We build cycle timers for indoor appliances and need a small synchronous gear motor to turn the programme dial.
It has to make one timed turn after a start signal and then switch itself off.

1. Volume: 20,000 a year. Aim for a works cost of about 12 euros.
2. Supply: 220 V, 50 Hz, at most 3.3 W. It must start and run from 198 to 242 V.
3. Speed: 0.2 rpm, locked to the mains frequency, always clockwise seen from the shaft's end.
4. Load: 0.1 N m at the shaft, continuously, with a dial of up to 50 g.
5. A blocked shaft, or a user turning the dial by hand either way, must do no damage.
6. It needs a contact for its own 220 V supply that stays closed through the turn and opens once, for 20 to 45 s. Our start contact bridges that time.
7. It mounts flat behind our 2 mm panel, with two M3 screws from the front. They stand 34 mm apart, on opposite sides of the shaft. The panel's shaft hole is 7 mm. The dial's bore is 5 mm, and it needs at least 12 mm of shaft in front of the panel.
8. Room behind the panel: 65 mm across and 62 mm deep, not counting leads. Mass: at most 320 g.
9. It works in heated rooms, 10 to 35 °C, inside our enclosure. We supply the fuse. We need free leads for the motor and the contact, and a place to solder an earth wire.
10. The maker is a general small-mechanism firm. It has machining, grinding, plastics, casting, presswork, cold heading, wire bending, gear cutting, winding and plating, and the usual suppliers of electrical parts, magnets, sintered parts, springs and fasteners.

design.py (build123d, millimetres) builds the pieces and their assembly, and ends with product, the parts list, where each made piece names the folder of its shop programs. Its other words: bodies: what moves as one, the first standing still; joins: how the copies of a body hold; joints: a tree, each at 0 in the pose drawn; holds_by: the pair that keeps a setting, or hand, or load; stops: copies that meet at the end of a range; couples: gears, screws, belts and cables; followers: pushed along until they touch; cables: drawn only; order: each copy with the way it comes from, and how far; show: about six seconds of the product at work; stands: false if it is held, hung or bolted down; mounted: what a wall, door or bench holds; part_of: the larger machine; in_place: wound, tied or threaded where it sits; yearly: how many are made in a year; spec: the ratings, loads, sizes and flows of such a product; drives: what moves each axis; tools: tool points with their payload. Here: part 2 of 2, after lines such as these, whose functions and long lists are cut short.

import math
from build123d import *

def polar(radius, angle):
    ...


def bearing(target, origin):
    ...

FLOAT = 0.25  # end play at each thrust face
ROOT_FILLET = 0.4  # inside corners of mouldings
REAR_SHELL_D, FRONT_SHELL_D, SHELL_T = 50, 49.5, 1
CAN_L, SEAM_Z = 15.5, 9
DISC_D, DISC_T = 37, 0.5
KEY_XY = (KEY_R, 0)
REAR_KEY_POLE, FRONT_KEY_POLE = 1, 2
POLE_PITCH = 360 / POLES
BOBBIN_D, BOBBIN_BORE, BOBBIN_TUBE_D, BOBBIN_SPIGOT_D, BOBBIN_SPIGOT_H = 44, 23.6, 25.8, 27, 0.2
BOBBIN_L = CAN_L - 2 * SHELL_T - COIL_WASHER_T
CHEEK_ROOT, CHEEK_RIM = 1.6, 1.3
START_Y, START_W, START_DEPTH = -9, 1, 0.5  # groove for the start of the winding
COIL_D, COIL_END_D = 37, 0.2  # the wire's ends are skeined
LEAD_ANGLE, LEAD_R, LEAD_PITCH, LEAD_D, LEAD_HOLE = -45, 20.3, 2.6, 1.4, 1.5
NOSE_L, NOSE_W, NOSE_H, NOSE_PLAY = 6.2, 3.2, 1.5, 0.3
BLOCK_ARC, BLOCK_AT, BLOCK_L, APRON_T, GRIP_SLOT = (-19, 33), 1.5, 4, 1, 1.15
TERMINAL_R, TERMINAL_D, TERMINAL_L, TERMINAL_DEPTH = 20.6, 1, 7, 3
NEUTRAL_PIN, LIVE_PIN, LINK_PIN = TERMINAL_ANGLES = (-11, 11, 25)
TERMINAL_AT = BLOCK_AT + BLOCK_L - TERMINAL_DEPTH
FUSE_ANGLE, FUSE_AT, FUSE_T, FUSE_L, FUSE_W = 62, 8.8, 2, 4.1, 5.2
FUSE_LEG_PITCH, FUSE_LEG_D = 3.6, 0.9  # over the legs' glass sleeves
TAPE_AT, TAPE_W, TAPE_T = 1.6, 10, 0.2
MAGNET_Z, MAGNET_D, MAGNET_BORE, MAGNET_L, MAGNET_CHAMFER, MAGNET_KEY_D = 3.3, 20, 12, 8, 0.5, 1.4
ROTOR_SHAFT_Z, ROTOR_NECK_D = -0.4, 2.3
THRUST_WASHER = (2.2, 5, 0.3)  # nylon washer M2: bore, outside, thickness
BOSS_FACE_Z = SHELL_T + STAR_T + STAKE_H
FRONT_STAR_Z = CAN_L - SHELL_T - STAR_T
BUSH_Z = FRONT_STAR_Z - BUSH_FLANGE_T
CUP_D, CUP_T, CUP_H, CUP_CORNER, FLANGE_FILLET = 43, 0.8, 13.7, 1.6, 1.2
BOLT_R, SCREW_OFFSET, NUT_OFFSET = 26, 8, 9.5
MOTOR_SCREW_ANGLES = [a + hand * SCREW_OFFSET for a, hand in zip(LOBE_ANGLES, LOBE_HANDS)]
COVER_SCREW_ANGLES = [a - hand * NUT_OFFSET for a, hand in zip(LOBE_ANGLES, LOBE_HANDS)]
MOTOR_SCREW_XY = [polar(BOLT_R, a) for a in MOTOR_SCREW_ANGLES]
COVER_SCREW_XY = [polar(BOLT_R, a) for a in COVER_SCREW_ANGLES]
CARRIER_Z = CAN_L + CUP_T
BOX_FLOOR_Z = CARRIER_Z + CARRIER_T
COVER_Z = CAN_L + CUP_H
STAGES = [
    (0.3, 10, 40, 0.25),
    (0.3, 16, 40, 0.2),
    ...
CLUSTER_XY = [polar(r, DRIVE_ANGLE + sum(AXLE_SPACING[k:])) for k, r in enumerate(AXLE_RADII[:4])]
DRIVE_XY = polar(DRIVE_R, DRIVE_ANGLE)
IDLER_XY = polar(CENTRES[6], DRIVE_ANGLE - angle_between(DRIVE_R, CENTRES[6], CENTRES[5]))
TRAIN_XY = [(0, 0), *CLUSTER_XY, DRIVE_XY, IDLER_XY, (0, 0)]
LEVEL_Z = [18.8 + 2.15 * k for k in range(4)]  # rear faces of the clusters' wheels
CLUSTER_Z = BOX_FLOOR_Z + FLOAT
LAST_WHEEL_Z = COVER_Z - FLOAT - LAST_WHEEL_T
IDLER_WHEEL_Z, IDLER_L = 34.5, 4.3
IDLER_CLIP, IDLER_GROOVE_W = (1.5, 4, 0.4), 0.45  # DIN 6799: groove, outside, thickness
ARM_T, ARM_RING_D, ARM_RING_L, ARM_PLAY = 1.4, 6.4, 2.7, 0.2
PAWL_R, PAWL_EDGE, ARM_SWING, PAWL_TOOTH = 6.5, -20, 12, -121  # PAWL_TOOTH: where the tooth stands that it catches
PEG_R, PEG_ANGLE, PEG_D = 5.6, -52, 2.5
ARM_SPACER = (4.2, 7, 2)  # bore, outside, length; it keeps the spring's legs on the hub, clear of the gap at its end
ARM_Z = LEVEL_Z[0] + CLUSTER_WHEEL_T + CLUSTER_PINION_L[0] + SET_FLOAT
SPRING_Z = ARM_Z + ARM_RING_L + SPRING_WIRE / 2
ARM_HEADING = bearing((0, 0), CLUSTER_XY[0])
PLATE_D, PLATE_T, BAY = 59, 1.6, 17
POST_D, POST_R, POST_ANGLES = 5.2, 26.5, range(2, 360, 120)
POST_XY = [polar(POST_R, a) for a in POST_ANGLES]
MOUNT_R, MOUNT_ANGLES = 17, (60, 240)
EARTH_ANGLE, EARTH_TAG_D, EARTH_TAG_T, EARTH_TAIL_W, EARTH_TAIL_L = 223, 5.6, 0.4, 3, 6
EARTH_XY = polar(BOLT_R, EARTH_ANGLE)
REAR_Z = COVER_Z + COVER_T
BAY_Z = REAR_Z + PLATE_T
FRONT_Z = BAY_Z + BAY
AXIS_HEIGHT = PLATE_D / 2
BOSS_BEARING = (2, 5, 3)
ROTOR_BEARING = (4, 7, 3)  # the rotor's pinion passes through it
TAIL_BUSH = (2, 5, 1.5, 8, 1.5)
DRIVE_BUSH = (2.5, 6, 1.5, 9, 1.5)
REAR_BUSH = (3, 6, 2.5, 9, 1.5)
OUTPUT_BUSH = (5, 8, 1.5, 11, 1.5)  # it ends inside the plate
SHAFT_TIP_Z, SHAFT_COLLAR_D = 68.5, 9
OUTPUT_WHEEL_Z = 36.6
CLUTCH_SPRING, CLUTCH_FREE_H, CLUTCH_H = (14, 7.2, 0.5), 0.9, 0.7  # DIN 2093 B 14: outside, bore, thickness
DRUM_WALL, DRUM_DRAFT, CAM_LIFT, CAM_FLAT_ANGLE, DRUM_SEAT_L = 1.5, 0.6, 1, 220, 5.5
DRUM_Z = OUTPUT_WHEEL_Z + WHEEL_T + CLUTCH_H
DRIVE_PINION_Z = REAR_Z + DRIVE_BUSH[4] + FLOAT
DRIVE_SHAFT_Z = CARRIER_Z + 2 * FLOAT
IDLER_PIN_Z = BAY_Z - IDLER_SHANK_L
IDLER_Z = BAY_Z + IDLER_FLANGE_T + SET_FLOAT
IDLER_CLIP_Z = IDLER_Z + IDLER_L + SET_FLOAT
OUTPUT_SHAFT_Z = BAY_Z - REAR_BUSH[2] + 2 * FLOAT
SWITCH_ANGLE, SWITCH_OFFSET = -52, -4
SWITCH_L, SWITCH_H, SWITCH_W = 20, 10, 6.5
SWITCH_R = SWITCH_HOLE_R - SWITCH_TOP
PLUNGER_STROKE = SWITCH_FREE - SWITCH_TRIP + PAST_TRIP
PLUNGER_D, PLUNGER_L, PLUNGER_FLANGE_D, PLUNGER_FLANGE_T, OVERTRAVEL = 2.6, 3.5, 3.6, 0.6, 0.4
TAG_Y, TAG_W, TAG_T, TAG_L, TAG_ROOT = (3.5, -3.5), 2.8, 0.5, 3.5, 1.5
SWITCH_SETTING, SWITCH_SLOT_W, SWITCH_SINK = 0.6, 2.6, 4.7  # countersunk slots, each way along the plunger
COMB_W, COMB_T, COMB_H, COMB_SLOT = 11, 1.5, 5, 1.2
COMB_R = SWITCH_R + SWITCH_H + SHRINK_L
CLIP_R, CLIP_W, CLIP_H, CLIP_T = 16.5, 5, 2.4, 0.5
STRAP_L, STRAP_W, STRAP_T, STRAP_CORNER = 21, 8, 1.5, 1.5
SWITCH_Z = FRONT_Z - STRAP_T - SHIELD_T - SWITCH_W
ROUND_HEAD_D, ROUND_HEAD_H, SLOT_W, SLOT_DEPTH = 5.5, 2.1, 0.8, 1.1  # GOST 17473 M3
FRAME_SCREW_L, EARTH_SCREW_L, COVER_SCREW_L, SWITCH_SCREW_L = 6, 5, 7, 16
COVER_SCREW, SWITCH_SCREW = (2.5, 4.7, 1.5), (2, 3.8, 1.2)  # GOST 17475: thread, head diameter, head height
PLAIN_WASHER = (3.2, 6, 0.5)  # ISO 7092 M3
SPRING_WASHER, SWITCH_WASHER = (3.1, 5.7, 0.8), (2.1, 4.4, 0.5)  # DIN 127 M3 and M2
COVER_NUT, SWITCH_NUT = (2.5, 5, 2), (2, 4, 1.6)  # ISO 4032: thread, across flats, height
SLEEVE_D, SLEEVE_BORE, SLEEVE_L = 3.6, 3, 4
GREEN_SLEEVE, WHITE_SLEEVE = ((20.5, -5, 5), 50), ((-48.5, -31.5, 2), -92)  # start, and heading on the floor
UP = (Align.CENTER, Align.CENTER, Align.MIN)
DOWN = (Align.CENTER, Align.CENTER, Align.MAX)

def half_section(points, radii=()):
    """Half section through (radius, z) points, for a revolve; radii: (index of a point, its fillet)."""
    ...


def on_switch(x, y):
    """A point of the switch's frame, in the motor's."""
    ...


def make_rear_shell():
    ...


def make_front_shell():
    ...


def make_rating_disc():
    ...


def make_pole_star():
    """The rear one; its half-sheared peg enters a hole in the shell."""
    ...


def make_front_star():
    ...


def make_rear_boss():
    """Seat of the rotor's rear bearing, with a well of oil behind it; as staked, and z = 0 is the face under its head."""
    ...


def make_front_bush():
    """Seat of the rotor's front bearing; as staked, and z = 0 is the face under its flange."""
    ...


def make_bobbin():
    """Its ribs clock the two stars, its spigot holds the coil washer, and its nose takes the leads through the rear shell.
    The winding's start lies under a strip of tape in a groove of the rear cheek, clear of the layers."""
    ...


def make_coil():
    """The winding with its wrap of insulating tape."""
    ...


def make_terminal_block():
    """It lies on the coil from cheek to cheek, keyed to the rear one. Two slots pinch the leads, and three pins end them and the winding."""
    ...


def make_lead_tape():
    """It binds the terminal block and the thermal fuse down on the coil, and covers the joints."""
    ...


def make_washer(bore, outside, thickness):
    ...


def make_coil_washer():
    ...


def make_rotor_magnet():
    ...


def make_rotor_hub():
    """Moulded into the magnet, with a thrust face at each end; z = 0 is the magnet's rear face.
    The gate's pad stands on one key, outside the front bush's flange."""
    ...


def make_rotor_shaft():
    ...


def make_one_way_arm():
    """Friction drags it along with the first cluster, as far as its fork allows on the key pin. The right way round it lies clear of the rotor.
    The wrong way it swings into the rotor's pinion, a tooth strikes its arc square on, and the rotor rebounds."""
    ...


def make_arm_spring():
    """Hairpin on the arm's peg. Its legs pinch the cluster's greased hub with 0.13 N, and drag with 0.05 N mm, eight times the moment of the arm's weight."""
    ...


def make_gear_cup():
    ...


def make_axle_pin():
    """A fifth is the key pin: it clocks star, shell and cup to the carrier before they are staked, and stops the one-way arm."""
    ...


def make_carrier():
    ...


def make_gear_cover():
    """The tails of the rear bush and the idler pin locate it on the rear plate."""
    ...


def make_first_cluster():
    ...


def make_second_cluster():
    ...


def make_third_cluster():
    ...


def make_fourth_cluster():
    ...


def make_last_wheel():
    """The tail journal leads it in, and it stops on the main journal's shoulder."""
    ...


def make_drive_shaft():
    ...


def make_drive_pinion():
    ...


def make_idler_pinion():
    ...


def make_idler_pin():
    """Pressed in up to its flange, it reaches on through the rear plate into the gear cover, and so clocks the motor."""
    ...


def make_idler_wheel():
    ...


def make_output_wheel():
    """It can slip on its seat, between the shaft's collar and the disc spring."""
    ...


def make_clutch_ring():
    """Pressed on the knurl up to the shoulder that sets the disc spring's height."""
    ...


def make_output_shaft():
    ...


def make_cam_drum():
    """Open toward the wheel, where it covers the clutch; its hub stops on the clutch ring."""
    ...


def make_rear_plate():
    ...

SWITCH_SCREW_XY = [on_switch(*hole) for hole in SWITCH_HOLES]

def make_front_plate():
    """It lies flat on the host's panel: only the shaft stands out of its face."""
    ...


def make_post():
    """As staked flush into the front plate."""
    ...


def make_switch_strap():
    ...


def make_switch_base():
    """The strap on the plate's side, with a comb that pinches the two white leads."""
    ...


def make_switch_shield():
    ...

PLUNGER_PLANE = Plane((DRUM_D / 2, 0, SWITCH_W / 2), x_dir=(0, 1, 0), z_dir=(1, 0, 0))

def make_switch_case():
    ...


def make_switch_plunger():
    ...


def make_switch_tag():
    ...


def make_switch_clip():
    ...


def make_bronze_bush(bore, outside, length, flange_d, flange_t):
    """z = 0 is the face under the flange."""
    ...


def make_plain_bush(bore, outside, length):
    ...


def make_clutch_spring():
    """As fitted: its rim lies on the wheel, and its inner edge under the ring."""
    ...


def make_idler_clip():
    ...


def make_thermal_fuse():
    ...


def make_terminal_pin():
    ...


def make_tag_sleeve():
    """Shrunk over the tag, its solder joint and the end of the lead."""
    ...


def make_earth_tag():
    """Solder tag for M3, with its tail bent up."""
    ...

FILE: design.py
def make_round_head_screw(length):
    with BuildPart() as screw:
        with BuildSketch(Plane.XZ):
            with BuildLine():
                Polyline((0, ROUND_HEAD_H), (0, -length), (1.2, -length), (1.5, 0.3 - length), (1.5, 0), (ROUND_HEAD_D / 2, 0))
                TangentArc((0, ROUND_HEAD_H), (ROUND_HEAD_D / 2, 0), tangent=(1, 0))
            make_face()
        revolve(axis=Axis.Z)
        with Locations((0, 0, ROUND_HEAD_H - SLOT_DEPTH)):
            Box(ROUND_HEAD_D, SLOT_W, ROUND_HEAD_H, align=UP, mode=Mode.SUBTRACT)
    return screw.part


def make_split_washer(bore, outside, thickness):
    with BuildPart() as washer:
        add(make_washer(bore, outside, thickness))
        Box(outside, 0.3, thickness, align=(Align.MIN, Align.CENTER, Align.MIN), mode=Mode.SUBTRACT)
    return washer.part


def make_countersunk_screw(thread_d, head_d, head_h, length):
    """Slotted, GOST 17475."""
    r, head, slot = thread_d / 2, head_d / 2, thread_d / 4
    with BuildPart() as screw:
        revolve(half_section([(0, 0), (0, -length), (r - 0.25, -length), (r, 0.25 - length), (r, -head_h), (head, head - r - head_h), (head, 0)]), Axis.Z)
        Box(head_d, slot, slot, align=DOWN, mode=Mode.SUBTRACT)
    return screw.part


def make_nut(thread_d, flats, height):
    bore, face, corner, bevel = thread_d / 2, flats / 2, 0.6 * flats, 0.08 * flats
    with BuildPart() as nut:
        with BuildSketch():
            RegularPolygon(face, 6, major_radius=False)
        extrude(amount=height)
        revolve(half_section([(bore, 0), (face, 0), (corner, bevel), (corner, height - bevel), (face, height), (bore, height)]), Axis.Z, mode=Mode.INTERSECT)
    return nut.part


# Placing

MOTOR_FRAME = Location(Plane((0, 0, AXIS_HEIGHT), x_dir=(0, -1, 0), z_dir=(-1, 0, 0)))
FORWARD, BACKWARD = [-1, 0, 0], [1, 0, 0]


def at(z, xy=(0, 0), turn=0, flip=False):
    """Place at a station; flip turns the piece's z to the rear."""
    return MOTOR_FRAME * Pos(*xy, z) * Rot(0, 0, turn) * Rot(180 * flip, 0, 0)


def point(z, xy=(0, 0)):
    return [-z, -xy[0], AXIS_HEIGHT + xy[1]]


def outward(angle, length=1):
    x, y = polar(length, angle)
    return [0, -x, y]


def tooth_phases(rotor_turn):
    """Turn of each shaft, from the rotor on, at which a tooth faces a gap in every mesh."""
    turns = [rotor_turn]
    for (_, small, large, _), a, b in zip(STAGES, TRAIN_XY, TRAIN_XY[1:]):
        line = bearing(b, a)
        turns.append((line + 180 + 180 / large - (turns[-1] - line) * small / large) % (360 / large))
    return turns


def on_floor(start, heading):
    return Location(Plane(start, x_dir=(0, 0, 1), z_dir=(*polar(1, heading), 0)))


TURNS = tooth_phases(ARM_HEADING + PAWL_TOOTH)
FLANGE_Z = COVER_Z - CUP_T
WASHERS_T = PLAIN_WASHER[2] + SPRING_WASHER[2]
SWITCH_HEAD_Z = FRONT_Z + PLATE_T - (SWITCH_SINK - SWITCH_SCREW[0]) / 2 + SWITCH_SCREW[2]
ON_SWITCH = at(SWITCH_Z, turn=SWITCH_ANGLE)
ON_BOBBIN = at(SHELL_T, turn=LEAD_ANGLE)
ON_ARM = at(ARM_Z, CLUSTER_XY[0], ARM_HEADING)

if __name__ == "__main__":
    axle_pin, terminal_pin, post = make_axle_pin(), make_terminal_pin(), make_post()
    frame_screw, plain_washer, spring_washer = make_round_head_screw(FRAME_SCREW_L), make_washer(*PLAIN_WASHER), make_split_washer(*SPRING_WASHER)
    cover_screw, switch_screw = make_countersunk_screw(*COVER_SCREW, COVER_SCREW_L), make_countersunk_screw(*SWITCH_SCREW, SWITCH_SCREW_L)
    cover_nut, switch_tag = make_nut(*COVER_NUT), make_switch_tag()
    switch_washer, switch_nut, tag_sleeve = make_split_washer(*SWITCH_WASHER), make_nut(*SWITCH_NUT), make_tag_sleeve()
    sleeve = make_washer(SLEEVE_BORE, SLEEVE_D, SLEEVE_L)
    assembly = Compound(children=[
        at(0, turn=LEAD_ANGLE) * make_rear_shell(),  # Rear shell-1
        at(-DISC_T) * make_rating_disc(),  # Rating disc-1
        at(-DISC_T) * make_rear_boss(),  # Rear boss-1
        at(BOSS_FACE_Z - BOSS_BEARING[2]) * make_plain_bush(*BOSS_BEARING),  # Boss bearing-1
        at(SHELL_T, turn=LEAD_ANGLE + REAR_KEY_POLE * POLE_PITCH) * make_pole_star(),  # Pole star-1
        at(CAN_L - SHELL_T, turn=LEAD_ANGLE + FRONT_KEY_POLE * POLE_PITCH, flip=True) * make_front_star(),  # Front star-1
        ON_BOBBIN * make_bobbin(),  # Bobbin-1
        ON_BOBBIN * make_coil(),  # Stator coil-1
        ON_BOBBIN * Pos(0, 0, BLOCK_AT) * make_terminal_block(),  # Terminal block-1
        *[ON_BOBBIN * Pos(*polar(TERMINAL_R, a), TERMINAL_AT) * terminal_pin for a in TERMINAL_ANGLES],  # Terminal pin
        ON_BOBBIN * Rot(0, 0, FUSE_ANGLE) * Pos(COIL_D / 2, 0, FUSE_AT) * make_thermal_fuse(),  # Thermal fuse-1
        ON_BOBBIN * Pos(0, 0, TAPE_AT) * make_lead_tape(),  # Lead tape-1
        at(SHELL_T + BOBBIN_L) * make_coil_washer(),  # Coil washer-1
        at(CAN_L, flip=True) * make_front_shell(),  # Front shell-1
        at(FRONT_STAR_Z) * make_front_bush(),  # Front bush-1
        at(BUSH_Z) * make_plain_bush(*ROTOR_BEARING),  # Rotor bearing-1
        at(BOSS_FACE_Z) * make_washer(*THRUST_WASHER),  # Thrust washer-1
        at(MAGNET_Z) * make_rotor_magnet(),  # Rotor magnet-1
        at(MAGNET_Z) * make_rotor_hub(),  # Rotor hub-1
        at(ROTOR_SHAFT_Z, turn=TURNS[0]) * make_rotor_shaft(),  # Rotor shaft-1
        ON_ARM * make_one_way_arm(),  # One-way arm-1
        ON_ARM * Pos(*polar(PEG_R, PEG_ANGLE), SPRING_Z - ARM_Z) * Rot(0, 0, PEG_ANGLE + 180) * make_arm_spring(),  # Arm spring-1
        at(COVER_Z - FLOAT - ARM_SPACER[2], CLUSTER_XY[0]) * make_washer(*ARM_SPACER),  # Arm spacer-1
        at(FRONT_STAR_Z, KEY_XY) * axle_pin,  # Key pin-1
        at(CAN_L) * make_gear_cup(),  # Gear cup-1
        at(CARRIER_Z) * make_carrier(),  # Carrier-1
        *[at(CARRIER_Z, xy) * axle_pin for xy in CLUSTER_XY],  # Axle pin
        at(BOX_FLOOR_Z, DRIVE_XY) * make_bronze_bush(*TAIL_BUSH),  # Tail bush-1
        at(CLUSTER_Z, CLUSTER_XY[0], TURNS[1]) * make_first_cluster(),  # First cluster-1
        at(CLUSTER_Z, CLUSTER_XY[1], TURNS[2]) * make_second_cluster(),  # Second cluster-1
        at(CLUSTER_Z, CLUSTER_XY[2], TURNS[3]) * make_third_cluster(),  # Third cluster-1
        at(CLUSTER_Z, CLUSTER_XY[3], TURNS[4]) * make_fourth_cluster(),  # Fourth cluster-1
        at(LAST_WHEEL_Z, DRIVE_XY, TURNS[5]) * make_last_wheel(),  # Last wheel-1
        at(DRIVE_SHAFT_Z, DRIVE_XY) * make_drive_shaft(),  # Drive shaft-1
        at(DRIVE_PINION_Z, DRIVE_XY, TURNS[5]) * make_drive_pinion(),  # Drive pinion-1
        at(COVER_Z) * make_gear_cover(),  # Gear cover-1
        at(REAR_Z, DRIVE_XY) * make_bronze_bush(*DRIVE_BUSH),  # Drive bush-1
        *[at(REAR_Z, xy) * cover_screw for xy in COVER_SCREW_XY],  # Cover screw
        *[at(FLANGE_Z, polar(BOLT_R, a), a + 30, flip=True) * cover_nut for a in COVER_SCREW_ANGLES],  # Cover nut
        at(REAR_Z) * make_rear_plate(),  # Rear plate-1
        at(BAY_Z) * make_bronze_bush(*REAR_BUSH),  # Rear bush-1
        at(IDLER_PIN_Z, IDLER_XY) * make_idler_pin(),  # Idler pin-1
        at(IDLER_CLIP_Z, IDLER_XY, 180) * make_idler_clip(),  # Idler clip-1
        *[at(FLANGE_Z, xy, flip=True) * plain_washer for xy in MOTOR_SCREW_XY],  # Plain washer
        *[at(FLANGE_Z - PLAIN_WASHER[2], polar(BOLT_R, a), a + 180, flip=True) * spring_washer for a in MOTOR_SCREW_ANGLES],  # Spring washer
        *[at(FLANGE_Z - WASHERS_T, polar(BOLT_R, a), a - 45, flip=True) * frame_screw for a in MOTOR_SCREW_ANGLES],  # Motor screw
        at(IDLER_Z, IDLER_XY, TURNS[6]) * make_idler_pinion(),  # Idler pinion-1
        at(IDLER_WHEEL_Z, IDLER_XY, TURNS[6]) * make_idler_wheel(),  # Idler wheel-1
        at(OUTPUT_SHAFT_Z) * make_output_shaft(),  # Output shaft-1
        at(OUTPUT_WHEEL_Z, turn=TURNS[7]) * make_output_wheel(),  # Output wheel-1
        at(DRUM_Z - CLUTCH_H) * make_clutch_spring(),  # Clutch spring-1
        at(DRUM_Z) * make_clutch_ring(),  # Clutch ring-1
        at(DRUM_Z, turn=CAM_FLAT_ANGLE) * make_cam_drum(),  # Cam drum-1
        *[at(BAY_Z, xy) * post for xy in POST_XY],  # Post
        *[at(REAR_Z, polar(POST_R, a), a + 180, flip=True) * spring_washer for a in POST_ANGLES],  # Spring washer
        *[at(REAR_Z - SPRING_WASHER[2], polar(POST_R, a), a - 45, flip=True) * frame_screw for a in POST_ANGLES],  # Post screw
        at(REAR_Z, EARTH_XY, EARTH_ANGLE - 90, flip=True) * make_earth_tag(),  # Earth tag-1
        at(REAR_Z - EARTH_TAG_T, EARTH_XY, flip=True) * plain_washer,  # Plain washer-4
        at(REAR_Z - EARTH_TAG_T - PLAIN_WASHER[2], EARTH_XY, EARTH_ANGLE, flip=True) * spring_washer,  # Spring washer-7
        at(REAR_Z - EARTH_TAG_T - WASHERS_T, EARTH_XY, flip=True) * make_round_head_screw(EARTH_SCREW_L),  # Earth screw-1
        at(FRONT_Z) * make_front_plate(),  # Front plate-1
        at(FRONT_Z, flip=True) * make_bronze_bush(*OUTPUT_BUSH),  # Output bush-1
        at(FRONT_Z - STRAP_T, turn=SWITCH_ANGLE) * make_switch_base(),  # Switch base-1
        at(SWITCH_Z - STRAP_T, turn=SWITCH_ANGLE) * make_switch_strap(),  # Switch strap-1
        at(SWITCH_Z + SWITCH_W, turn=SWITCH_ANGLE) * make_switch_shield(),  # Switch shield-1
        ON_SWITCH * make_switch_case(),  # Switch case-1
        ON_SWITCH * Location(PLUNGER_PLANE) * make_switch_plunger(),  # Switch plunger-1
        *[ON_SWITCH * Pos(SWITCH_R + SWITCH_H, y, SWITCH_W / 2) * switch_tag for y in TAG_Y],  # Switch tag
        ON_SWITCH * Pos(CLIP_R, SWITCH_OFFSET + SWITCH_L / 2, SWITCH_W / 2) * make_switch_clip(),  # Switch clip-1
        *[ON_SWITCH * Pos(SWITCH_R + SWITCH_H, y, SWITCH_W / 2) * tag_sleeve for y in TAG_Y],  # Tag sleeve
        *[at(SWITCH_HEAD_Z, xy) * switch_screw for xy in SWITCH_SCREW_XY],  # Switch screw
        *[at(SWITCH_Z - STRAP_T, xy, flip=True) * switch_washer for xy in SWITCH_SCREW_XY],  # Switch washer
        *[at(SWITCH_Z - STRAP_T - SWITCH_WASHER[2], xy, SWITCH_ANGLE, flip=True) * switch_nut for xy in SWITCH_SCREW_XY],  # Switch nut
        *[on_floor(*where) * sleeve for where in (GREEN_SLEEVE, WHITE_SLEEVE)],  # Lead sleeve
    ])


def made(name, material, finish, **more):
    return {name: {"folder": name.lower().replace(" ", "_").replace("-", "_"), "material": material, "finish": finish, **more}}


def thread(d, pitch, start, end):
    return {"male": True, "d": d, "pitch": pitch, "from": [0, 0, start], "to": [0, 0, end]}


def oiled_bush(name):
    return {"bought": f"oil-filled sintered bronze {name}", "material": "sintered bronze", "finish": "bronze"}


def plain_bush(sizes):
    return oiled_bush("bush ISO 2795 {} x {} x {}".format(*sizes))


def flanged_bush(sizes, standard="ISO 2795 "):
    return oiled_bush(f"flanged bush {standard}{sizes[0]} x {sizes[1]} x {sizes[2] + sizes[4]}")


def countersunk_screw(sizes, pitch, length):
    return {"bought": f"slotted countersunk screw GOST 17475 M{sizes[0]}x{length}", "material": "steel", "finish": "zinc steel", "threads": [thread(sizes[0], pitch, -sizes[2], -length)]}


def round_head_screw(length):
    return {"bought": f"slotted round head screw GOST 17473 M3x{length}", "material": "steel", "finish": "zinc steel", "threads": [thread(3, 0.5, 0, -length)]}


def lead(colour, points, diameter=LEAD_D):
    """A lead through points; at each it points from the one before to the one after."""
    ways = [Vector(b) - Vector(a) for a, b in zip([points[0], *points], [*points[1:], points[-1]])]
    return {"d": diameter, "finish": colour, "through": [["frame", list(p), list(w.normalized())] for p, w in zip(points, ways)]}


def in_sleeve(sleeve, side):
    (x, y, z), heading = sleeve
    across, along = polar(side * LEAD_D / 2, heading + 90), polar(SLEEVE_L, heading)
    return [(x + across[0] + k * along[0], y + across[1] + k * along[1], z) for k in (0, 0.5, 1)]


def on_bobbin(radius, angle, height):
    return point(SHELL_T + height, polar(radius, LEAD_ANGLE + angle))


def over_bobbin(x, y, height):
    return on_bobbin(math.hypot(x, y), bearing((x, y), (0, 0)), height)


def from_terminal(angle):
    """A green lead: hooked round its pin and soldered, then through the block's slot and the bobbin's nose."""
    y = math.copysign(LEAD_PITCH / 2, angle)
    return [on_bobbin(TERMINAL_R, angle, TERMINAL_AT + TERMINAL_L - 1), *[over_bobbin(LEAD_R, y, h) for h in (BLOCK_AT + BLOCK_L, BLOCK_AT, 0, -2 * NOSE_H)]]


def fuse_leg(side, pin):
    """Sleeved, and 10 mm or more from the body to its joint, which leaves room for a heat-sink clip."""
    height, start = FUSE_AT + side * FUSE_LEG_PITCH / 2, FUSE_ANGLE - math.degrees(FUSE_L / (COIL_D + FUSE_T))
    return [on_bobbin((COIL_D + FUSE_T) / 2, start, height), on_bobbin(TERMINAL_R - 0.6, BLOCK_ARC[1] + 5, height),
            on_bobbin(TERMINAL_R, pin + 7, height), on_bobbin(TERMINAL_R, pin, min(height, TERMINAL_AT + TERMINAL_L))]


def coil_end(arc_end, pin):
    """From the coil's wrap over the block's apron to a pin."""
    height = BLOCK_AT + BLOCK_L + 0.5
    return [on_bobbin(COIL_D / 2 + COIL_END_D, arc_end + math.copysign(7, arc_end), height), on_bobbin(COIL_D / 2 + APRON_T + COIL_END_D, arc_end, height), on_bobbin(TERMINAL_R, pin, height)]


def in_groove(radius):
    return over_bobbin(math.sqrt(radius**2 - START_Y**2), START_Y, CHEEK_RIM)


def from_tag(y):
    return [point(SWITCH_Z + SWITCH_W / 2, on_switch(x, y)) for x in (SWITCH_R + SWITCH_H + TAG_L, COMB_R, COMB_R + COMB_T)]


def put(*copies, way=FORWARD, travel=20, **more):
    return {"put": list(copies), "from": way, "travel": travel, **more}


def each(name, *numbers):
    return [f"{name}-{n}" for n in numbers]


def sideways(name, numbers, angles, lift):
    """Fasteners with little room behind them: lifted off to the rear, then out sideways."""
    return [{"put": [f"{name}-{n}"], "path": [[lift, 0, 0], outward(a, 12)]} for n, a in zip(numbers, angles)]


SWITCH = "subminiature snap switch 20 x 10 x 6.5, 250 V 3 A, plunger with return spring"
SHAFTS = ["rotor", "first cluster", "second cluster", "third cluster", "fourth cluster", "drive shaft", "idler", "output"]
IDLER_WAY = bearing(IDLER_XY, DRIVE_XY)
SHAFT_Z = [MAGNET_Z + MAGNET_L / 2, *LEVEL_Z, REAR_Z, IDLER_WHEEL_Z, OUTPUT_WHEEL_Z]
CLUSTERS = ["First cluster-1", "Second cluster-1", "Third cluster-1", "Fourth cluster-1"]
MESHES = list(zip(["Rotor shaft-1", *CLUSTERS, "Drive pinion-1", "Idler pinion-1"], [*CLUSTERS, "Last wheel-1", "Idler wheel-1", "Output wheel-1"]))

product = {
    "name": "DSM-0.2-P-220 synchronous gear motor with cam switch",
    "yearly": 20000,
    "pieces": {
        **made("Rear shell", "steel DC01", "zinc steel"),
        **made("Front shell", "steel DC01", "zinc steel"),
        **made("Rating disc", "aluminium 1050-H14", "aluminium"),
        **made("Rear boss", "brass C260", "nickel", set=True),
        **made("Front bush", "brass C260", "brass", set=True),
        **made("Pole star", "steel DC01", "zinc steel"),
        **made("Front star", "steel DC01", "zinc steel"),
        **made("Bobbin", "PBT-GF30 V0", "#e6dfc8 plastic"),
        **made("Terminal block", "PBT-GF30 V0", "#e6dfc8 plastic"),
        **made("Coil washer", "PET", "#f0ead8 plastic"),
        **made("Rotor hub", "PA6", "#e8e2cc plastic"),
        **made("Rotor shaft", "cold-heading steel C10C", "steel"),
        **made("One-way arm", "acetal (POM)", "white plastic"),
        **made("Arm spring", "stainless steel 304", "stainless steel", flexible=True),
        **made("Key pin", "cold-heading steel C10C", "steel", folder="axle_pin"),
        **made("Gear cup", "steel DC01", "zinc steel"),
        **made("Carrier", "steel DC01", "zinc steel"),
        **made("Gear cover", "steel DC01", "#b49e78 chromated zinc"),
        **made("Axle pin", "cold-heading steel C10C", "steel"),
        **made("First cluster", "PA6", "#e0d8a8 plastic"),
        **made("Second cluster", "acetal (POM)", "white plastic"),
        **made("Third cluster", "PA6", "#e0d8a8 plastic"),
        **made("Fourth cluster", "acetal (POM)", "white plastic"),
        **made("Last wheel", "brass C260", "brass"),
        **made("Drive shaft", "cold-heading steel C10C", "#8a7044 chromated zinc"),
        **made("Drive pinion", "brass C360", "brass"),
        **made("Idler pin", "cold-heading steel C10C", "zinc steel"),
        **made("Idler pinion", "brass C360", "brass"),
        **made("Idler wheel", "brass C260", "brass"),
        **made("Output wheel", "brass C260", "brass"),
        **made("Output shaft", "cold-heading steel C10C", "#c8a672 chromated zinc"),
        **made("Clutch ring", "brass C360", "brass"),
        **made("Cam drum", "acetal (POM)", "#565a62 plastic"),
        **made("Rear plate", "steel DC01", "zinc steel"),
        **made("Front plate", "steel DC01", "zinc steel"),
        **made("Post", "cold-heading steel C10C", "zinc steel", set=True),
        **made("Switch base", "bakelite", "#5a3a2c plastic"),
        **made("Switch strap", "bakelite", "#5a3a2c plastic"),
        **made("Switch shield", "PC V0", "#b8b0a4 plastic"),
        # Only the wire is bought: the maker winds and wraps the coil
        "Stator coil": {"bought": "enamelled copper wire 0.04 mm, motor winding of 20000 turns, 27 kOhm, 220 V AC 50 Hz 0.5 W", "material": "copper", "finish": "copper", "grams": 24},
        "Thermal fuse": {"bought": f"radial thermal fuse {FUSE_W} x {FUSE_L} x {FUSE_T}, 130 C 250 V 1 A", "material": "ceramic", "finish": "white plastic", "grams": 0.2},
        "Terminal pin": {"bought": f"tinned brass solder pin {TERMINAL_D} x {TERMINAL_L} with a knurled shank", "material": "brass", "finish": "tin"},
        "Lead tape": {"bought": f"self-adhesive polyester coil tape {TAPE_W} mm, three turns", "material": "PET", "finish": "#d8b830 plastic"},
        "Rotor magnet": {"bought": "ferrite ring magnet 20 x 12 x 8, 16 poles, isotropic grade Y10T, 85 mT +-10% at its rim", "material": "ferrite", "finish": "#303032 plastic", "grams": 8},
        "Thrust washer": {"bought": "NYLON M2"},
        "Arm spacer": {"bought": "nylon spacer for M4, {} x {} x {}".format(*ARM_SPACER), "material": "PA6", "finish": "white plastic"},
        "Boss bearing": plain_bush(BOSS_BEARING),
        "Rotor bearing": plain_bush(ROTOR_BEARING),
        "Tail bush": flanged_bush(TAIL_BUSH),
        "Drive bush": flanged_bush(DRIVE_BUSH),
        "Rear bush": flanged_bush(REAR_BUSH),
        "Output bush": flanged_bush(OUTPUT_BUSH, standard=""),
        "Clutch spring": {"bought": "disc spring DIN 2093 {} x {} x {}, free height {}".format(*CLUTCH_SPRING, CLUTCH_FREE_H), "material": "spring steel", "finish": "blackened steel"},
        "Idler clip": {"bought": f"DIN6799 {IDLER_CLIP[0]}"},
        "Cover screw": countersunk_screw(COVER_SCREW, 0.45, COVER_SCREW_L),
        "Cover nut": {"bought": "ISO4032 M2.5"},  # locked by a dab of lacquer, which is not drawn
        "Motor screw": round_head_screw(FRAME_SCREW_L),
        "Post screw": round_head_screw(FRAME_SCREW_L),
        "Earth screw": round_head_screw(EARTH_SCREW_L),
        "Earth tag": {"bought": "tinned brass solder tag for M3, bent", "material": "brass", "finish": "tin"},
        "Plain washer": {"bought": "small plain washer ISO 7092 M3", "material": "steel", "finish": "zinc steel"},
        "Spring washer": {"bought": "split lock washer DIN 127 M3", "material": "spring steel", "finish": "zinc steel"},
        "Switch screw": countersunk_screw(SWITCH_SCREW, 0.4, SWITCH_SCREW_L),
        "Switch washer": {"bought": "split lock washer DIN 127 M2", "material": "spring steel", "finish": "zinc steel"},
        "Switch nut": {"bought": "ISO4032 M2"},
        "Switch case": {"bought": SWITCH, "material": "bakelite", "finish": "#701c28 plastic", "grams": 1.8},
        "Switch plunger": {"bought": SWITCH, "material": "acetal (POM)", "finish": "black plastic"},
        "Switch tag": {"bought": SWITCH, "material": "brass", "finish": "tin"},
        "Switch clip": {"bought": SWITCH, "material": "steel", "finish": "nickel"},
        "Tag sleeve": {"bought": "PVC heat-shrink sleeving 3.2, 600 V 105 C", "material": "PVC", "finish": "#d8d0b8 plastic"},
        "Lead sleeve": {"bought": "PVC sleeving 3 x 0.3", "material": "PVC", "finish": "#d8d0b8 plastic"},
    },
    "bodies": {
        "frame": ["Rear plate-1"],
        "rotor": ["Rotor magnet-1", "Rotor hub-1", "Rotor shaft-1"],
        **{body: [copy] for body, copy in zip(SHAFTS[1:], CLUSTERS)},
        "drive shaft": ["Drive shaft-1", "Drive pinion-1", "Last wheel-1"],
        "idler": ["Idler pinion-1", "Idler wheel-1"],
        "output": ["Output wheel-1", "Clutch spring-1"],
        "cam shaft": ["Output shaft-1", "Clutch ring-1", "Cam drum-1"],
        "one-way arm": ["One-way arm-1", "Arm spring-1"],
        "plunger": ["Switch plunger-1"],
    },

    "joins": [
        # Boss and bush are staked over one sheet each, the rear star and the carrier, and clamp the others under it
        *[["Rear boss-1", copy, "stake"] for copy in ("Pole star-1", "Rear shell-1", "Rating disc-1")],
        *[["Front bush-1", copy, "stake"] for copy in ("Carrier-1", "Gear cup-1", "Front shell-1", "Front star-1")],
        ["Boss bearing-1", "Rear boss-1", "press"],
        ["Rotor bearing-1", "Front bush-1", "press"],
        ["Front shell-1", "Rear shell-1", "press"],
        ["Stator coil-1", "Bobbin-1", "linked"],
        ["Lead tape-1", "Stator coil-1", "linked"],
        *[["Lead tape-1", copy, "glue"] for copy in ("Thermal fuse-1", "Terminal block-1")],
        *[[copy, "Terminal block-1", "press"] for copy in each("Terminal pin", 1, 2, 3)],
        ["Rotor hub-1", "Rotor magnet-1", "overmould"],
        ["Rotor shaft-1", "Rotor hub-1", "press"],
        *[[copy, "Carrier-1", "press"] for copy in ("Key pin-1", "Tail bush-1", *each("Axle pin", 1, 2, 3, 4))],
        ["Drive bush-1", "Gear cover-1", "press"],
        ["Drive shaft-1", "Drive pinion-1", "press"],
        ["Drive shaft-1", "Last wheel-1", "press"],
        ["Rear bush-1", "Rear plate-1", "press"],
        ["Idler pin-1", "Rear plate-1", "press"],
        ["Idler pinion-1", "Idler wheel-1", "press"],
        ["Output shaft-1", "Clutch ring-1", "press"],
        ["Output shaft-1", "Cam drum-1", "press"],
        ["Output bush-1", "Front plate-1", "press"],
        *[[copy, "Front plate-1", "stake"] for copy in each("Post", 1, 2, 3)],
    ],
    # A positive turn is clockwise, seen from the output's end.
    # The shafts turn without end, but one way only: the arm catches a backward start
    "joints": [
        *[{"name": name, "type": "hinge", "on": "frame", "moves": name, "at": point(z, xy), "axis": BACKWARD} for name, z, xy in reversed(list(zip(SHAFTS, SHAFT_Z, TRAIN_XY)))],
        {"name": "clutch", "type": "hinge", "on": "output", "moves": "cam shaft", "at": point(DRUM_Z), "axis": BACKWARD, "holds_by": ["Clutch spring-1", "Clutch ring-1"]},
        {"name": "one-way arm", "type": "hinge", "on": "frame", "moves": "one-way arm", "at": point(ARM_Z + ARM_T / 2, CLUSTER_XY[0]), "axis": FORWARD, "range": [0, ARM_SWING],
         "holds_by": ["Arm spring-1", "First cluster-1"]},
        {"name": "plunger", "type": "slide", "on": "frame", "moves": "plunger", "at": point(SWITCH_Z + SWITCH_W / 2, polar(SWITCH_R, SWITCH_ANGLE)), "axis": outward(SWITCH_ANGLE), "range": [-PLUNGER_STROKE, OVERTRAVEL]},
    ],
    "couples": [{"follows": SHAFTS[k], "drive": SHAFTS[k + 1], "ratio": -STAGES[k][2] / STAGES[k][1], "between": list(MESHES[k])} for k in reversed(range(len(STAGES)))],
    "stops": [{"joint": "one-way arm", "at": end, "between": ["One-way arm-1", "Key pin-1"]} for end in (0, ARM_SWING)],
    "followers": [{"joint": "plunger", "between": ["Switch plunger-1", "Cam drum-1"], "toward": -1}],
    # The clutch sets the peak: it slips if the shaft jams, or is set by hand either way.
    "drives": [{"joint": "output", "by": ["Stator coil-1", "Rotor magnet-1"], "rated": 0.1, "peak": 0.2, "speed": 1.2, "brake": False}],
    "tools": [{"on": "Output shaft-1", "at": point(SHAFT_TIP_Z), "payload_kg": 0.05}],  # a dial or coupling; the true load is the torque
    # One rail: 220 V 50 Hz, 3 mA running and 4 mA stalled, from the host, which fuses it, encloses the unit and wires its earth to the earth tag.
    # Motor: the green pair, PVC for 105 C. Live lead, live pin, thermal fuse, link pin, the winding's finish; its start, neutral pin, neutral lead.
    # Cam switch: the white pair, common and normally open, 250 V 3 A, open for about 30 s of each 300 s turn; the host wires it in
    # the motor's live lead, beside a start contact that bridges those 30 s. There is no brake, encoder or fan.
    "cables": [
        lead("#14806e plastic", [*from_terminal(LIVE_PIN), (6, -14.5, 14), (12.5, -10, 9.7), *in_sleeve(GREEN_SLEEVE, 1), (23.5, 5, 3), (22.5, 14, 1)]),
        lead("#14806e plastic", [*from_terminal(NEUTRAL_PIN), (6, -14.7, 12.3), (13, -10.7, 8), *in_sleeve(GREEN_SLEEVE, -1), (26, 4, 3), (25.5, 9, 2), (24, 14.5, 1)]),
        lead("white plastic", fuse_leg(1, LIVE_PIN), FUSE_LEG_D),
        lead("white plastic", fuse_leg(-1, LINK_PIN), FUSE_LEG_D),
        lead("copper", coil_end(BLOCK_ARC[1], LINK_PIN), COIL_END_D),
        lead("copper", [in_groove(BOBBIN_TUBE_D / 2 + 2 * ROOT_FILLET), in_groove(COIL_D / 2), *coil_end(BLOCK_ARC[0], NEUTRAL_PIN)], COIL_END_D),
        lead("#ddd5c4 plastic", [*from_tag(TAG_Y[1]), (-47.5, -18.5, 2.5), (-49, -22.5, 2), (-49, -27, 2), *in_sleeve(WHITE_SLEEVE, -1), (-52.5, -40.5, 1), (-60, -48, 1), (-69.5, -54, 1), (-76.5, -59.5, 1), (-79.5, -66, 1), (-80.5, -73, 1)]),
        lead("#ddd5c4 plastic", [*from_tag(TAG_Y[0]), (-46, -23.5, 5.5), (-47.5, -27.5, 2.7), *in_sleeve(WHITE_SLEEVE, 1), (-51, -42, 1), (-58.5, -49.5, 1), (-69.5, -56, 1), (-76, -63, 1), (-78, -70.5, 1), (-74.5, -81.5, 1)]),
    ],
    "order": [
        put("Rear shell-1"),
        put("Pole star-1"),
        put("Rating disc-1", way=BACKWARD),
        put("Rear boss-1", way=BACKWARD),
        put("Boss bearing-1"),  # after staking, over a drop of oil, until the punch stops on the boss
        {"group": "terminals", "steps": [put("Terminal block-1"), put(*each("Terminal pin", 1, 2, 3))]},
        {"group": "coil", "steps": [
            put("Bobbin-1"), {"put": ["Stator coil-1"], "in_place": "wound"}, put("@terminals", way=outward(LEAD_ANGLE)),
            put("Thermal fuse-1", way=outward(LEAD_ANGLE + FUSE_ANGLE)), {"put": ["Lead tape-1"], "in_place": "wound"}]},
        put("@coil"),
        put("Coil washer-1"),  # the rear shell lies mouth up from here until the can is shut
        put("Thrust washer-1"),
        {"group": "rotor", "steps": [put("Rotor magnet-1"), put("Rotor hub-1"), put("Rotor shaft-1")]},  # the hub is moulded in, not put in
        put("@rotor"),
        {"group": "front half", "steps": [
            put("Carrier-1"), put("Key pin-1", *each("Axle pin", 1, 2, 3, 4)), put("Tail bush-1"),
            *[put(copy, way=BACKWARD) for copy in ("Gear cup-1", "Front shell-1", "Front star-1", "Front bush-1")],
            put("Rotor bearing-1", way=BACKWARD)]},  # after staking, until the punch stops on the flange
        put("@front half", travel=30),
        *[put(copy) for copy in CLUSTERS],  # pins, teeth and the arm's hub get instrument grease
        put("One-way arm-1"),
        put("Arm spring-1"),
        put("Arm spacer-1"),
        {"group": "drive shaft", "steps": [put("Drive shaft-1"), put("Drive pinion-1", way=BACKWARD, travel=30)]},
        {"group": "cover", "steps": [put("Gear cover-1"), put("Drive bush-1"), put("@drive shaft"), put("Last wheel-1", way=BACKWARD)]},
        put("@cover"),
        put(*each("Cover screw", 1, 2, 3)),
        *sideways("Cover nut", (1, 2, 3), COVER_SCREW_ANGLES, 5),
        # The frame is finished apart from the motor, so that a straight driver reaches the post, earth and switch screws
        {"group": "idler", "steps": [put("Idler pinion-1"), put("Idler wheel-1", way=BACKWARD)]},  # its bore and both brass meshes get instrument grease
        {"group": "output", "steps": [put("Output shaft-1"), *[put(copy, travel=35) for copy in ("Output wheel-1", "Clutch spring-1", "Clutch ring-1", "Cam drum-1")]]},  # the clutch is greased
        {"group": "front plate", "steps": [put("Front plate-1"), put("Output bush-1", way=BACKWARD), put(*each("Post", 1, 2, 3), way=BACKWARD)]},
        {"group": "switch", "steps": [
            put("Switch case-1", "Switch plunger-1", "Switch clip-1", *each("Switch tag", 1, 2)),
            put(*each("Tag sleeve", 1, 2), way=outward(SWITCH_ANGLE)),  # slid on wide over the soldered leads, then shrunk
            put("Switch shield-1"), put("Switch base-1"), put("Switch strap-1", way=BACKWARD)]},
        {"group": "frame", "steps": [
            put("Rear plate-1"), put("Rear bush-1", "Idler pin-1"), put("@idler"), put("Idler clip-1", way=outward(0)), put("@output"), put("@front plate", travel=40),
            put("Earth tag-1", *each("Spring washer", 4, 5, 6), way=BACKWARD), put("Plain washer-4", way=BACKWARD), put("Spring washer-7", way=BACKWARD),
            put("Earth screw-1", *each("Post screw", 1, 2, 3), way=BACKWARD),
            put("@switch", way=outward(SWITCH_ANGLE), travel=30),
            put(*each("Switch screw", 1, 2)),  # tightened with the switch set 0.3 past its trip on the cam's round
            *sideways("Switch washer", (1, 2), (SWITCH_ANGLE, SWITCH_ANGLE), 5),
            *sideways("Switch nut", (1, 2), (SWITCH_ANGLE, SWITCH_ANGLE), 4.5)]},
        {"put": ["@frame"], "path": [[-4.3, 0, 0], outward(IDLER_WAY, 1.2), [-20, 0, 0]]},  # the idler wheel passes beside the pinion's plain end
        # The three motor screws stand close behind the can, and take a driver that leans by 4 degrees
        *sideways("Plain washer", (1, 2, 3), MOTOR_SCREW_ANGLES, 1),
        *sideways("Spring washer", (1, 2, 3), MOTOR_SCREW_ANGLES, 1),
        *sideways("Motor screw", (1, 2, 3), MOTOR_SCREW_ANGLES, 6.5),
        *[put(copy, way=[*polar(1, heading), 0]) for copy, (_, heading) in zip(each("Lead sleeve", 1, 2), (GREEN_SLEEVE, WHITE_SLEEVE))],
    ],
    "show": [{"move": {"output": 360}, "seconds": 6, "steady": True}],
    "stands": False,
    "mounted": ["Front plate-1"],
    "part_of": "cycle timer",
    "spec": {
        "grams": 265,
        "volts": 220,
        "watts": 3.3,  # the rated input, an upper limit
        "mates": [["Front plate-1", f"PCD {2 * MOUNT_R}"]],
        "loads": [{"joint": "output", "newton_metres": 0.1}],
    },
}
